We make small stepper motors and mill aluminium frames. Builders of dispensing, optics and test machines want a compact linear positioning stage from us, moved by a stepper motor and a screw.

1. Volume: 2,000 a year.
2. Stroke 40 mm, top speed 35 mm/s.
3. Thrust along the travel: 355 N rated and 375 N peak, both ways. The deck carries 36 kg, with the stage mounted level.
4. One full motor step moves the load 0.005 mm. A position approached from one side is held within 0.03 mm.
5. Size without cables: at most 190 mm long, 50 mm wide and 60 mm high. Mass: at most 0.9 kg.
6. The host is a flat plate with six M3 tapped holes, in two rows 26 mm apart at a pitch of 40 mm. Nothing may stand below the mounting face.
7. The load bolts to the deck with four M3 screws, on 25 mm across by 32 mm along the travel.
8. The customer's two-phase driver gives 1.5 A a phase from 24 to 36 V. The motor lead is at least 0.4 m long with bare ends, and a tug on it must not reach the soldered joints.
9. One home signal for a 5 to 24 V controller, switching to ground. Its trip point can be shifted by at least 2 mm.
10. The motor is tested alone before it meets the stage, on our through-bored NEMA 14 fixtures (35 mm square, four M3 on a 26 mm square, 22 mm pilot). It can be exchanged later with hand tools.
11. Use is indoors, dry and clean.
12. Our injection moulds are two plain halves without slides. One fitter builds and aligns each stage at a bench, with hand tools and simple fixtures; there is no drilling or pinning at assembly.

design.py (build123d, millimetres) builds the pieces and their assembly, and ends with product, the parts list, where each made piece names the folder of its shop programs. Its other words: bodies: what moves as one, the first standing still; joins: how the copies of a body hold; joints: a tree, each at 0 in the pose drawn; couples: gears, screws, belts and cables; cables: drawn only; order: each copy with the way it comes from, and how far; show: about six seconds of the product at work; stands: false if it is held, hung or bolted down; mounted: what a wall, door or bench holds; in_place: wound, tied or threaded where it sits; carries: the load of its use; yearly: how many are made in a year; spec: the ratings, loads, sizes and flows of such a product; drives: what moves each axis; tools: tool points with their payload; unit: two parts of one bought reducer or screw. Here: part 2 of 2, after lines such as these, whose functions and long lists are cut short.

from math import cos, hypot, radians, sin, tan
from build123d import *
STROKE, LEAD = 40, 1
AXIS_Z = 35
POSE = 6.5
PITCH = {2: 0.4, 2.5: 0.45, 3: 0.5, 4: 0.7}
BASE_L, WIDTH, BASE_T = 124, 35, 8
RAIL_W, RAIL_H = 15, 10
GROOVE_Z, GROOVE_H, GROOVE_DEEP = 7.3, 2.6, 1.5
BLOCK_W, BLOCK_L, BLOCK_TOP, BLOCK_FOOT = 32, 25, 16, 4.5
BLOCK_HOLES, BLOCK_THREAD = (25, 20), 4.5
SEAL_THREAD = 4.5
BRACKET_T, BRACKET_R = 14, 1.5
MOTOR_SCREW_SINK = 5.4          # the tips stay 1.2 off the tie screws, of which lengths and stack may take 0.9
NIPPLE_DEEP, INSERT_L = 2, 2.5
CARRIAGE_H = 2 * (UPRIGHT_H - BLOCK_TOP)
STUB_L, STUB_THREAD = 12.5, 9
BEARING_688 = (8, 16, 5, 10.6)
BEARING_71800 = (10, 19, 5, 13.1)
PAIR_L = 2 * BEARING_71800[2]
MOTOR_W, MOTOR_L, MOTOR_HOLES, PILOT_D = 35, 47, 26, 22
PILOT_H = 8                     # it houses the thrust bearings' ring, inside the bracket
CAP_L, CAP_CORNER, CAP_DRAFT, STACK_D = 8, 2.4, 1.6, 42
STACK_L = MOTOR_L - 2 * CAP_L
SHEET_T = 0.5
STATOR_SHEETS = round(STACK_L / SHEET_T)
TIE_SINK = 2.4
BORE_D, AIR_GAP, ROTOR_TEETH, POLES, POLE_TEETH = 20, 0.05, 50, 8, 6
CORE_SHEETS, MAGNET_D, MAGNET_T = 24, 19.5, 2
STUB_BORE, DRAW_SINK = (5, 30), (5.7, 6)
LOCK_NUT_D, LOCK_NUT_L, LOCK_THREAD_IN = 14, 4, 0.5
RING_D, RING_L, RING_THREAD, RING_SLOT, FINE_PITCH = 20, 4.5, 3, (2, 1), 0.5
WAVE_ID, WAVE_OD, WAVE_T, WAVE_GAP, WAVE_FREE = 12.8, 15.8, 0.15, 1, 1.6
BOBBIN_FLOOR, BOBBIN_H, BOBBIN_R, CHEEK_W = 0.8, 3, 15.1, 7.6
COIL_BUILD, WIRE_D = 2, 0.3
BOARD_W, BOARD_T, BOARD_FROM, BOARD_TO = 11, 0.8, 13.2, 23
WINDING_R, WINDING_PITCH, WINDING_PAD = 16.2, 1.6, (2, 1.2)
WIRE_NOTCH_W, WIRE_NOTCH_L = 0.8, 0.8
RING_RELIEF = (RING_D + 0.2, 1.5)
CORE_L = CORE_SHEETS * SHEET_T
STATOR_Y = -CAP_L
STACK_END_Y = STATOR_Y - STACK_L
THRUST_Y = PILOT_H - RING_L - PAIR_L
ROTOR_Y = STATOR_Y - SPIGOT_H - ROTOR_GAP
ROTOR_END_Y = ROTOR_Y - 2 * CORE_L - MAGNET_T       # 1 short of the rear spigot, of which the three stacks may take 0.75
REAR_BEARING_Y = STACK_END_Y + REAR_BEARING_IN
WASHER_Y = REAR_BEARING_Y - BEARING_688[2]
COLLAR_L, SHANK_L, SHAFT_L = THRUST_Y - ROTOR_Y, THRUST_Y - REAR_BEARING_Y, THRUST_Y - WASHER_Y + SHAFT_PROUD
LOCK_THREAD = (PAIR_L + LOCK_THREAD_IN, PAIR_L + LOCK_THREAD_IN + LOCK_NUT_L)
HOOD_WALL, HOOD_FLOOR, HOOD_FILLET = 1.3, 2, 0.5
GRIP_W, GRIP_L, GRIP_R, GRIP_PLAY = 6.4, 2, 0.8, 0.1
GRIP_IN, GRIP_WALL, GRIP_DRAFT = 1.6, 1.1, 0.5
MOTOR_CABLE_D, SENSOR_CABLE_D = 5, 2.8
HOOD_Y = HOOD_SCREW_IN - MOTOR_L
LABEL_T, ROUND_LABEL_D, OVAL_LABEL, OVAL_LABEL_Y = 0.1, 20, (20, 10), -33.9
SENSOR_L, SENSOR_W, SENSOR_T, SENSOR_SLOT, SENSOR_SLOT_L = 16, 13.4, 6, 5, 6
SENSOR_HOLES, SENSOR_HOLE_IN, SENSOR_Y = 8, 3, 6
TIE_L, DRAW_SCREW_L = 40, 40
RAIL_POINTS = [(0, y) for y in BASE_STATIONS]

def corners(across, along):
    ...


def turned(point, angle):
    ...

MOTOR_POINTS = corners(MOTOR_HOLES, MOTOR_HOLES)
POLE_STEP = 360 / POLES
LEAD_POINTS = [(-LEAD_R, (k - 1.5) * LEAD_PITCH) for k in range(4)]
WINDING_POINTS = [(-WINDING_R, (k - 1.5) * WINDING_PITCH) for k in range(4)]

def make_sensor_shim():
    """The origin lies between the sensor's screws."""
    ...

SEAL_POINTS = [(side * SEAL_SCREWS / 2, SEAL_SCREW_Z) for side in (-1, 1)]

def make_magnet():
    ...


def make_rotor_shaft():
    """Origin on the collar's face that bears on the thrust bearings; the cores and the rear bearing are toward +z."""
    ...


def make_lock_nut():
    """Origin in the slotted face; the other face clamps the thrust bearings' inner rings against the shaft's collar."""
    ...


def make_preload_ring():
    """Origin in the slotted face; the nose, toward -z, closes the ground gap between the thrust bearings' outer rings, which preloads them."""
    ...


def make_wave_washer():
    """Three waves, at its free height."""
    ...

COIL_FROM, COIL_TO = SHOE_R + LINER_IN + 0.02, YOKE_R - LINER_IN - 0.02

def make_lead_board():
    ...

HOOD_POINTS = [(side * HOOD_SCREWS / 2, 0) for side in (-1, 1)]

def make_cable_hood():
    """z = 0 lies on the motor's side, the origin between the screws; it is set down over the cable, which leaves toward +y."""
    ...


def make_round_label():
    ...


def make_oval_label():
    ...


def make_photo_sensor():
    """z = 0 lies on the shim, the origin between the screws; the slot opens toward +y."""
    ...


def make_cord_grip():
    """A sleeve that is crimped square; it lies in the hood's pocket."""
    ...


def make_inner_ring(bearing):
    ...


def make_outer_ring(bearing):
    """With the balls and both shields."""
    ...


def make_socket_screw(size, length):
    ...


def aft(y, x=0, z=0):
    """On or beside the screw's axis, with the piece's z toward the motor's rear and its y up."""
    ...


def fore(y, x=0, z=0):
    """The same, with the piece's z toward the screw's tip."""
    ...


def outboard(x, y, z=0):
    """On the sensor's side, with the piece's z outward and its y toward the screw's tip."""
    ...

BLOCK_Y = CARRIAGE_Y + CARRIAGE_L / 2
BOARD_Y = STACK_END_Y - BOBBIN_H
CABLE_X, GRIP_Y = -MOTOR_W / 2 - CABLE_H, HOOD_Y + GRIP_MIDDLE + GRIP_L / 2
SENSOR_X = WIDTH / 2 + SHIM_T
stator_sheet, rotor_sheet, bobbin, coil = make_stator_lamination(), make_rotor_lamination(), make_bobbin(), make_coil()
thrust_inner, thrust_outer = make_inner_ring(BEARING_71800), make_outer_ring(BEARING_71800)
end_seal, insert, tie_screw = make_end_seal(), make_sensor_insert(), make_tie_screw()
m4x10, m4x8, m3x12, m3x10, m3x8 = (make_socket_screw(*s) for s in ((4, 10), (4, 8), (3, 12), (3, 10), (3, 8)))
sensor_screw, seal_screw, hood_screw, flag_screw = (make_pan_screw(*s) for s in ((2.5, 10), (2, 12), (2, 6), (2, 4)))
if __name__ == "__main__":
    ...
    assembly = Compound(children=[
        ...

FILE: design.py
        *[place * bobbin for place in (fore(STATOR_Y), aft(STACK_END_Y))],  # Bobbin
        *[aft(STATOR_Y - STACK_L / 2) * Rotation(0, 0, 180 + k * POLE_STEP) * coil for k in range(POLES)],  # Coil
        aft(BOARD_Y) * make_lead_board(),  # Lead board-1
        aft(THRUST_Y) * make_rotor_shaft(),  # Rotor shaft-1
        *[aft(ROTOR_Y - k * SHEET_T) * rotor_sheet for k in range(CORE_SHEETS)],  # Rotor lamination
        *[aft(ROTOR_END_Y + CORE_L - (k + 1) * SHEET_T) * Rotation(180, 0, 0) * rotor_sheet for k in range(CORE_SHEETS)],  # Rotor lamination
        aft(ROTOR_Y - CORE_L) * make_magnet(),  # Magnet-1
        *[fore(THRUST_Y + k * BEARING_71800[2]) * thrust_inner for k in range(2)],  # Thrust bearing inner
        *[fore(THRUST_Y + k * BEARING_71800[2]) * thrust_outer for k in range(2)],  # Thrust bearing outer
        fore(THRUST_Y + PAIR_L + LOCK_NUT_L) * make_lock_nut(),  # Lock nut-1
        fore(PILOT_H) * make_preload_ring(),  # Preload ring-1
        aft(REAR_BEARING_Y) * make_inner_ring(BEARING_688),  # Motor bearing inner-1
        aft(REAR_BEARING_Y) * make_outer_ring(BEARING_688),  # Motor bearing outer-1
        aft(WASHER_Y - WAVE_GAP / 2) * make_wave_washer(),  # Wave washer-1
        aft(THRUST_Y - SHAFT_L + DRAW_SINK[1]) * make_socket_screw(3, DRAW_SCREW_L),  # Draw screw-1
        *[aft(TIE_SINK - MOTOR_L, x, z) * tie_screw for x, z in MOTOR_POINTS],  # Tie screw
        *[fore(BRACKET_T - MOTOR_SCREW_SINK, x, z) * m3x12 for x, z in MOTOR_POINTS],  # Motor screw
        outboard(MOTOR_W / 2, HOOD_Y) * make_cable_hood(),  # Cable hood-1
        aft(GRIP_Y, CABLE_X) * make_cord_grip(),  # Cord grip-1
        *[outboard(MOTOR_W / 2 + HOOD_FLOOR, HOOD_Y, z) * hood_screw for z, _ in HOOD_POINTS],  # Hood screw
        aft(-MOTOR_L) * make_round_label(),  # Round label-1
        Location((0, OVAL_LABEL_Y, AXIS_Z + MOTOR_W / 2)) * make_oval_label(),  # Oval label-1
        outboard(WIDTH / 2, SENSOR_Y) * make_sensor_shim(),  # Sensor shim-1
        outboard(SENSOR_X, SENSOR_Y) * make_photo_sensor(),  # Photo sensor-1
        *[outboard(SENSOR_X + SENSOR_T, SENSOR_Y, z * SENSOR_HOLES / 2) * sensor_screw for z in (-1, 1)],  # Sensor screw
    ])


def copies(piece, count, first=1):
    return [f"{piece}-{k}" for k in range(first, first + count)]


def put(names, way, travel):
    return {"put": [names] if isinstance(names, str) else names, "from": way, "travel": travel}


def stacked(sheets):
    return [{"put": sheets[:1]}, *[put(sheet, REAR, 5) for sheet in sheets[1:]]]


def thread(size, start, end, male=False, pitch=None):
    return {"male": male, "d": size, "pitch": pitch or PITCH[size], "from": list(start), "to": list(end)}


def made(folder, material, finish, **more):
    return {"folder": folder, "material": material, "finish": finish, **more}


def bought(name, material, finish, grams, **more):
    return {"bought": name, "material": material, "finish": finish, "grams": grams, **more}


UP, DOWN, TIP, REAR, OUT = [0, 0, 1], [0, 0, -1], [0, 1, 0], [0, -1, 0], [-1, 0, 0]
GUIDE = "miniature linear guide size 15, one block on a 124 mm rail tapped M4 from below"
BALL_SCREW = "ball screw 8 x 1 mm lead, 99 mm of thread, ground ends, with flanged nut 0801"
THRUST_PAIR = "angular contact ball bearing 71800 AC P5, 10 x 19 x 5, sealed, of a matched face-to-face pair with 100 N preload"
ANODISED, BRIGHT, BLACK_STEEL = "#17181c anodised", "stainless steel", "blackened steel"
STATOR = copies("Stator lamination", STATOR_SHEETS)
FRONT_CORE, REAR_CORE = copies("Rotor lamination", CORE_SHEETS), copies("Rotor lamination", CORE_SHEETS, CORE_SHEETS + 1)
COILS = copies("Coil", POLES)
BLOCK = ["Guide block-1", "Ball return-1", *copies("End seal", 2)]


def cable(d, finish, points):
    """A fixed cable through points; any of them may also give its direction."""
    return {"d": d, "finish": finish, "through": [["frame", list(p[:3]), *([list(p[3:])] if p[3:] else [])] for p in points]}


def on_coil(k, shift, lift=0.0, r=(COIL_FROM + COIL_TO) / 2):
    """A point on the rear end turns of coil k, counted from the one under the lead board."""
    x, z = turned((r, shift), 180 + k * POLE_STEP)
    return x, STACK_END_Y - BOBBIN_FLOOR - COIL_BUILD - lift, AXIS_Z + z


def winding_end(k, *way):
    """The wire from pad k of the lead board, through its notch and on to a coil."""
    x, z = WINDING_POINTS[k]
    top = BOARD_Y - BOARD_T - WIRE_D / 2
    return cable(WIRE_D, "copper", [(x, top, AXIS_Z + z), (-BOARD_FROM - WIRE_NOTCH_L, top - 0.1, AXIS_Z + z), *way])


def link(k):
    """The wire that runs on from coil k, over its neighbour, to the next coil of its phase."""
    r = COIL_TO - 0.3 if k % 2 else COIL_FROM + 0.4
    start = on_coil(k, 4, -0.45, r) if k == 0 else on_coil(k, 2, 0, r)
    return cable(WIRE_D, "copper", [start, on_coil(k + 1, -3, 0.35, r), on_coil(k + 1, 0, 0.45, r), on_coil(k + 1, 3, 0.45, r), on_coil(k + 2, -2, 0, r)])


def bare_leads(end, spread, d, colours):
    return [cable(d, colour, [(*end, -1, 0, 0), (end[0] - 25, end[1] + (k - 1.5) * spread, d / 2 + 0.1, -1, 0, 0)]) for k, colour in enumerate(colours)]


# Supply and wiring. The driver (24 to 36 V, regulating 1.5 A a phase) and the stop button that cuts it belong to the host.
#   Phase A: red and red/white cores (0.3 mm2) -> lead board J1.2, J1.3 -> coils 1, 3, 5, 7 in series, 1.9 ohms; 3 and 7 are wound the other way
#   Phase B: green and green/white cores (0.3 mm2) -> lead board J1.1, J1.4 -> coils 2, 4, 6, 8 in series, 1.9 ohms; 4 and 8 are wound the other way
#   Sensor: 5 to 24 V, 15 mA on brown and blue; NPN output on black to the host's home input; white is unused
MOTOR_COLOURS = ["#1f8a3c plastic", "#c0281e plastic", "#e58f8a plastic", "#9fd8ae plastic"]
SENSOR_COLOURS = ["#6b4226 plastic", "#1f4fb0 plastic", "black plastic", "white plastic"]
JACKET_END = (CABLE_X, GRIP_Y - GRIP_L - GRIP_WALL, AXIS_Z)
MOTOR_LEADS, SENSOR_LEADS = (-165, 22, MOTOR_CABLE_D / 2), (-140, 11, SENSOR_CABLE_D / 2)
cables = [
    cable(MOTOR_CABLE_D, "black rubber", [(*JACKET_END, 0, 1, 0), (CABLE_X, -29, AXIS_Z, 0, 1, 0), (-27, -17.5, 35), (-35.5, -11, 33.5), (-48, -4, 30.5), (-65, 3, 26.5),
                                          (-83, 8.5, 22), (-100.5, 13, 16.5), (-130, 19, 6.5), (*MOTOR_LEADS, -1, 0, 0)]),
    cable(SENSOR_CABLE_D, "black rubber", [(-SENSOR_X - SENSOR_T / 2, SENSOR_Y - SENSOR_HOLE_IN - 0.8, AXIS_Z, 0, -1, 0), (-24, -6, 34), (-30.5, -10.5, 31.5), (-37, -11, 29), (-48, -9.5, 24),
                                           (-62.5, -7.5, 19.5), (-89, -0.5, 11), (-106, 5.5, 5.5), (*SENSOR_LEADS, -1, 0, 0)]),
    *[cable(1.2, colour, [(CABLE_X, JACKET_END[1], AXIS_Z + (k - 1.5) * 1.2, 0, -1, 0), (x, BOARD_Y, AXIS_Z + z, 0, -1, 0)]) for k, (colour, (x, z)) in enumerate(zip(MOTOR_COLOURS, LEAD_POINTS))],
    *[link(k) for k in range(POLES - 2)],
    winding_end(0, on_coil(0, 3, 1, 12.8), on_coil(0, 4.6, 1, 12.5), on_coil(1, -3.5, 1.1), on_coil(1, 0)),
    winding_end(1, on_coil(0, WINDING_PITCH / 2, 0, 12.6)),
    winding_end(2, on_coil(0, -1.6, 1.1, 12.6), on_coil(0, -3.5, 1.1, 12.2), on_coil(7, 3, 1.1, 12.4), on_coil(7, -2, 0.9, 12.5), on_coil(6, 2)),
    winding_end(3, on_coil(0, -3.2, 1.2, 12.9), on_coil(0, -4.8, 1.2, 12.8), on_coil(7, 3.5, 1.1, 13.2), on_coil(7, 0)),
    *bare_leads(MOTOR_LEADS, 4, 1.2, MOTOR_COLOURS),
    *bare_leads(SENSOR_LEADS, 2, 0.8, SENSOR_COLOURS),
]

product = {
    "name": "NEMA 14 ball screw linear stage, 40 mm stroke",
    "yearly": 2000,
    "pieces": {
        "Base": made("base", "aluminium 6061-T6", ANODISED),
        "Motor bracket": made("motor_bracket", "aluminium 6061-T6", ANODISED),
        "End plate": made("end_plate", "aluminium 6061-T6", ANODISED),
        "Carriage": made("carriage", "aluminium 6061-T6", ANODISED),
        "Flag": made("flag", "steel DC01", BLACK_STEEL),
        "Sensor shim": made("sensor_shim", "steel DC01", BLACK_STEEL),
        "Front cap": made("front_cap", "aluminium A380", "#141416 paint", threads=[thread(RING_D, (0, 0, CAP_L + PILOT_H), (0, 0, CAP_L + PILOT_H - RING_L + RING_RELIEF[1]), pitch=FINE_PITCH)]),
        "Rear cap": made("rear_cap", "aluminium A380", "#141416 paint"),
        "Stator lamination": made("stator_lamination", "electrical steel M400-50A", "#222123 paint"),
        "Rotor lamination": made("rotor_lamination", "electrical steel M400-50A", "steel"),
        "Bobbin": made("bobbin", "PA6", "white plastic"),
        "Rotor shaft": made("rotor_shaft", "stainless steel 303", BRIGHT, threads=[thread(BEARING_71800[0], *[(0, 0, -z) for z in LOCK_THREAD], True, FINE_PITCH)]),
        "Lock nut": made("lock_nut", "free-cutting steel 11SMnPb30", BLACK_STEEL, threads=[thread(BEARING_71800[0], (0, 0, 0), (0, 0, -LOCK_NUT_L), pitch=FINE_PITCH)]),
        "Preload ring": made("preload_ring", "free-cutting steel 11SMnPb30", BLACK_STEEL, threads=[thread(RING_D, (0, 0, 0), (0, 0, -RING_THREAD), True, FINE_PITCH)]),
        "Lead board": made("lead_board", "FR4", "green plastic"),
        "Cable hood": made("cable_hood", "PA6-GF30", "#1b1c1f plastic"),
        "Round label": made("round_label", "PET", "white plastic"),
        "Oval label": made("oval_label", "PET", "white plastic"),
        "Rail": bought(GUIDE, "stainless steel 420", BRIGHT, 136, threads=[thread(4, (x, y, 0), (x, y, RAIL_H)) for x, y in RAIL_POINTS]),
        "Guide block": bought(GUIDE, "stainless steel 420", BRIGHT, 46, threads=[
            *[thread(3, (x, y, BLOCK_TOP), (x, y, BLOCK_TOP - BLOCK_THREAD)) for x, y in corners(*BLOCK_HOLES)],
            *[thread(2, (x, end * BLOCK_L / 2, z), (x, end * (BLOCK_L / 2 - SEAL_THREAD), z)) for x, z in SEAL_POINTS for end in (-1, 1)]]),
        "Ball return": bought(GUIDE, "acetal (POM)", "black plastic", 7.8),
        "End seal": bought(GUIDE, "stainless steel 304", BRIGHT, 0.9),
        "Ball screw": bought(BALL_SCREW, "bearing steel 100Cr6", BRIGHT, 40, threads=[thread(3, (0, 0, -STUB_L), (0, 0, STUB_THREAD - STUB_L))]),
        "Ball nut": bought(BALL_SCREW, "case-hardening steel 16MnCr5", "steel", 21),
        "Coil": bought("stepper motor winding of enamelled copper wire 0.3 mm, 24 turns, 1.5 A", "copper", "copper", 1.3),
        "Magnet": bought("stepper motor rotor magnet, neodymium N45SH ring 19.5 x 9.6 x 2, axially magnetised", "steel", "chrome", 3.4),
        "Thrust bearing inner": bought(THRUST_PAIR, "bearing steel 100Cr6", "steel", 2),
        "Thrust bearing outer": bought(THRUST_PAIR, "bearing steel 100Cr6", "steel", 3.5),
        "Motor bearing inner": {"bought": "BEARING 688"},
        "Motor bearing outer": {"bought": "BEARING 688"},
        "Tip bearing inner": {"bought": "BEARING 696"},
        "Tip bearing outer": {"bought": "BEARING 696"},
        "Tip clip": {"bought": "DIN6799 4", "finish": BLACK_STEEL},
        "Wave washer": bought("wave spring washer for a 16 mm bearing seat", "spring steel", BLACK_STEEL, 0.1, flexible=True),
        "Cord grip": bought("cord grip, square crimp sleeve for a 5 mm cable", "brass C260", "brass", 0.35),
        "Photo sensor": bought("slotted photo sensor, NPN, 5 to 24 V, 15 mA, 5 mm slot, with cable", "PBT-GF30", "black plastic", 3),
        "Sensor insert": bought("stainless threaded insert M2.5 x 2.5", "stainless steel 303", BRIGHT, 0.12, threads=[thread(2.5, (0, 0, 0), (0, 0, -INSERT_L))]),
        "Rail screw": {"bought": "ISO4762 M4x10", "finish": BRIGHT},
        "Bracket screw": {"bought": "ISO4762 M4x10", "finish": BRIGHT},
        "End plate screw": {"bought": "ISO4762 M4x8", "finish": BRIGHT},
        "Carriage screw": {"bought": "ISO4762 M3x10", "finish": BLACK_STEEL},
        "Nut screw": {"bought": "ISO4762 M3x8", "finish": BRIGHT},
        "Motor screw": {"bought": "ISO4762 M3x12", "finish": BLACK_STEEL},
        "Draw screw": {"bought": "ISO4762 M3x40", "finish": BLACK_STEEL},
        "Tie screw": bought("motor tie screw M3 x 40 +-0.2, small pan head with cross recess", "bolt steel 23MnB4", BLACK_STEEL, 2.4, threads=[thread(3, (0, 0, 0), (0, 0, -TIE_L), True)]),
        "Sensor screw": {"bought": "ISO7045 M2.5x10", "finish": BLACK_STEEL},
        "Seal screw": {"bought": "ISO7045 M2x12", "finish": BRIGHT},
        "Hood screw": {"bought": "ISO7045 M2x6", "finish": BLACK_STEEL},
        "Flag screw": {"bought": "ISO7045 M2x4", "finish": BLACK_STEEL},
    },
    "bodies": {
        "frame": ["Base-1"],
        "carriage": ["Carriage-1", *BLOCK, *copies("Seal screw", 4), *copies("Carriage screw", 4), "Ball nut-1", *copies("Nut screw", 4), "Flag-1", *copies("Flag screw", 2)],
        "rotor": ["Ball screw-1", "Rotor shaft-1", *FRONT_CORE, "Magnet-1", *REAR_CORE, *copies("Thrust bearing inner", 2), "Lock nut-1", "Motor bearing inner-1", "Draw screw-1", "Tip bearing inner-1", "Tip clip-1"],
    },
    "joins": [
        *[[a, b, "glue"] for stack in (STATOR, FRONT_CORE, REAR_CORE) for a, b in zip(stack, stack[1:])],       # bonding varnish, cured hot
        *[["Magnet-1", sheet, "glue"] for sheet in (FRONT_CORE[-1], REAR_CORE[0])],                             # cured cold
        *[[sheet, "Rotor shaft-1", "glue"] for sheet in FRONT_CORE + REAR_CORE],                                # retaining compound
        *[[coil, bobbin, "linked"] for coil in COILS for bobbin in copies("Bobbin", 2)],
        ["Draw screw-1", "Ball screw-1", "glue"],           # medium thread locker; 1.2 N m draw the taper in with 2 kN, steel on steel
        ["Preload ring-1", "Front cap-1", "glue"],          # medium thread locker, 6 N m
        ["Lock nut-1", "Rotor shaft-1", "glue"],            # medium thread locker, 3.5 N m
        ["Lead board-1", "Bobbin-2", "glue"],
        *[[insert, "End plate-1", "glue"] for insert in copies("Sensor insert", 2)],
        ["Round label-1", "Rear cap-1", "glue"],
        ["Oval label-1", STATOR[round((STATOR_Y - OVAL_LABEL_Y) / SHEET_T)], "glue"],     # it lies on twenty laminations
        ["Tip clip-1", "Ball screw-1", "snap"],
    ],
    "joints": [
        {"name": "travel", "type": "slide", "on": "frame", "moves": "carriage", "at": [0, BLOCK_Y, BASE_T + GROOVE_Z], "axis": TIP, "range": [-POSE, STROKE - POSE]},
        {"name": "screw", "type": "hinge", "on": "frame", "moves": "rotor", "at": [0, THRUST_Y + PAIR_L / 2, AXIS_Z], "axis": TIP},
    ],
    "couples": [{"follows": "screw", "drive": "travel", "ratio": -360 / LEAD, "between": ["Ball screw-1", "Ball nut-1"], "unit": True}],
    "drives": [{"joint": "travel", "by": ["Coil-1", "Magnet-1"], "rated": 355, "peak": 375, "speed": 35, "brake": False}],
    "tools": [{"on": "Carriage-1", "at": [0, BLOCK_Y, AXIS_Z + CARRIAGE_H / 2], "payload_kg": 36}],     # the rated 355 N
    "carries": [{"on": ["Carriage-1"], "newtons": 355}],
    "cables": cables,
    "order": [
        {"group": "front core", "steps": stacked(FRONT_CORE)},
        {"group": "rear core", "steps": stacked(REAR_CORE)},
        {"group": "stator", "steps": [
            *stacked(STATOR),
            put("Bobbin-1", TIP, 20),
            put("Bobbin-2", REAR, 20),
            *[{"put": [coil], "in_place": "wound"} for coil in COILS],
            put("Lead board-1", REAR, 5)]},
        {"group": "rotor set", "steps": [               # teeth and journals are ground together before the bearing goes on
            {"put": ["Rotor shaft-1"]},
            put("@front core", REAR, 40),
            put("Magnet-1", REAR, 25),
            put("@rear core", REAR, 25),
            put(["Motor bearing inner-1", "Motor bearing outer-1"], REAR, 10)]},
        {"group": "motor", "steps": [                   # it runs, and is tested, without the ball screw
            {"put": ["Front cap-1"]},
            put(["Thrust bearing inner-1", "Thrust bearing outer-1"], TIP, 20),
            put(["Thrust bearing inner-2", "Thrust bearing outer-2"], TIP, 15),
            put("@rotor set", REAR, 30),
            put("Lock nut-1", TIP, 15),
            put("Preload ring-1", TIP, 15),
            put("@stator", REAR, 50),
            put("Wave washer-1", REAR, 5),
            put("Rear cap-1", REAR, 15),
            put(copies("Tie screw", 4), REAR, 45),
            put("Cord grip-1", OUT, 10),        # it comes on the cable, whose cores are soldered here
            put("Cable hood-1", OUT, 15),
            put(copies("Hood screw", 2), OUT, 15),
            put("Motor bracket-1", TIP, 15),
            put(copies("Motor screw", 4), TIP, 20)]},
        {"group": "slide", "steps": [
            {"put": ["Ball screw-1", "Ball nut-1"]},
            put("Carriage-1", TIP, 100),
            put(["Tip bearing inner-1", "Tip bearing outer-1"], TIP, 10),
            put("Tip clip-1", [1, 0, 0], 10)]},
        {"group": "guide", "steps": [                   # it is sold with its seal screws in
            {"put": ["Rail-1", *BLOCK]},
            put(copies("Seal screw", 2), TIP, 15),
            put(copies("Seal screw", 2, 3), REAR, 15)]},
        {"group": "end plate", "steps": [
            {"put": ["End plate-1"]},
            put(copies("Sensor insert", 2), OUT, 5)]},
        {"put": ["Base-1"]},
        put("@guide", UP, 20),
        put(copies("Rail screw", 3), DOWN, 15),
        put("@slide", UP, 20),
        put("@end plate", TIP, 15),
        put(copies("End plate screw", 2), DOWN, 15),
        # With the carriage pressed on its block, the tip in its bearing and the taper in a setting bush on the rail, the nut finds its height.
        # The motor's end is still open, so a straight driver tightens these screws for good, with thread locker.
        put(copies("Nut screw", 4), REAR, 45),
        put("@motor", REAR, 25),
        put("Draw screw-1", REAR, 45),                  # soft jaws hold the ball screw meanwhile
        # The screw, which lies over the rail at both ends, has now squared the bracket; the nut has squared the carriage.
        put(copies("Bracket screw", 2), DOWN, 15),
        put(copies("Carriage screw", 4), UP, 30),
        put("Sensor shim-1", OUT, 10),
        put("Photo sensor-1", OUT, 10),
        put(copies("Sensor screw", 2), OUT, 15),
        put("Flag-1", OUT, 10),
        put(copies("Flag screw", 2), OUT, 10),
        put("Round label-1", REAR, 5),
        put("Oval label-1", UP, 5),
    ],
    "show": [
        {"move": {"travel": -POSE}, "seconds": 0.8},
        {"move": {"travel": STROKE - POSE}, "seconds": 2},
        {"move": {"travel": STROKE / 2 - POSE}, "seconds": 1.2},
        {"move": {"travel": -POSE}, "seconds": 1.2},
        {"move": {"travel": 0}, "seconds": 0.8},
    ],
    "stands": False,
    "mounted": ["Base-1"],
    "spec": {
        "grams": 780,
        "watts": 8.6,
        "volts": 24,
        "loads": [{"on": "Carriage-1", "newtons": 375, "way": TIP}, {"on": "Carriage-1", "newtons": 375, "way": REAR}],
    },
}
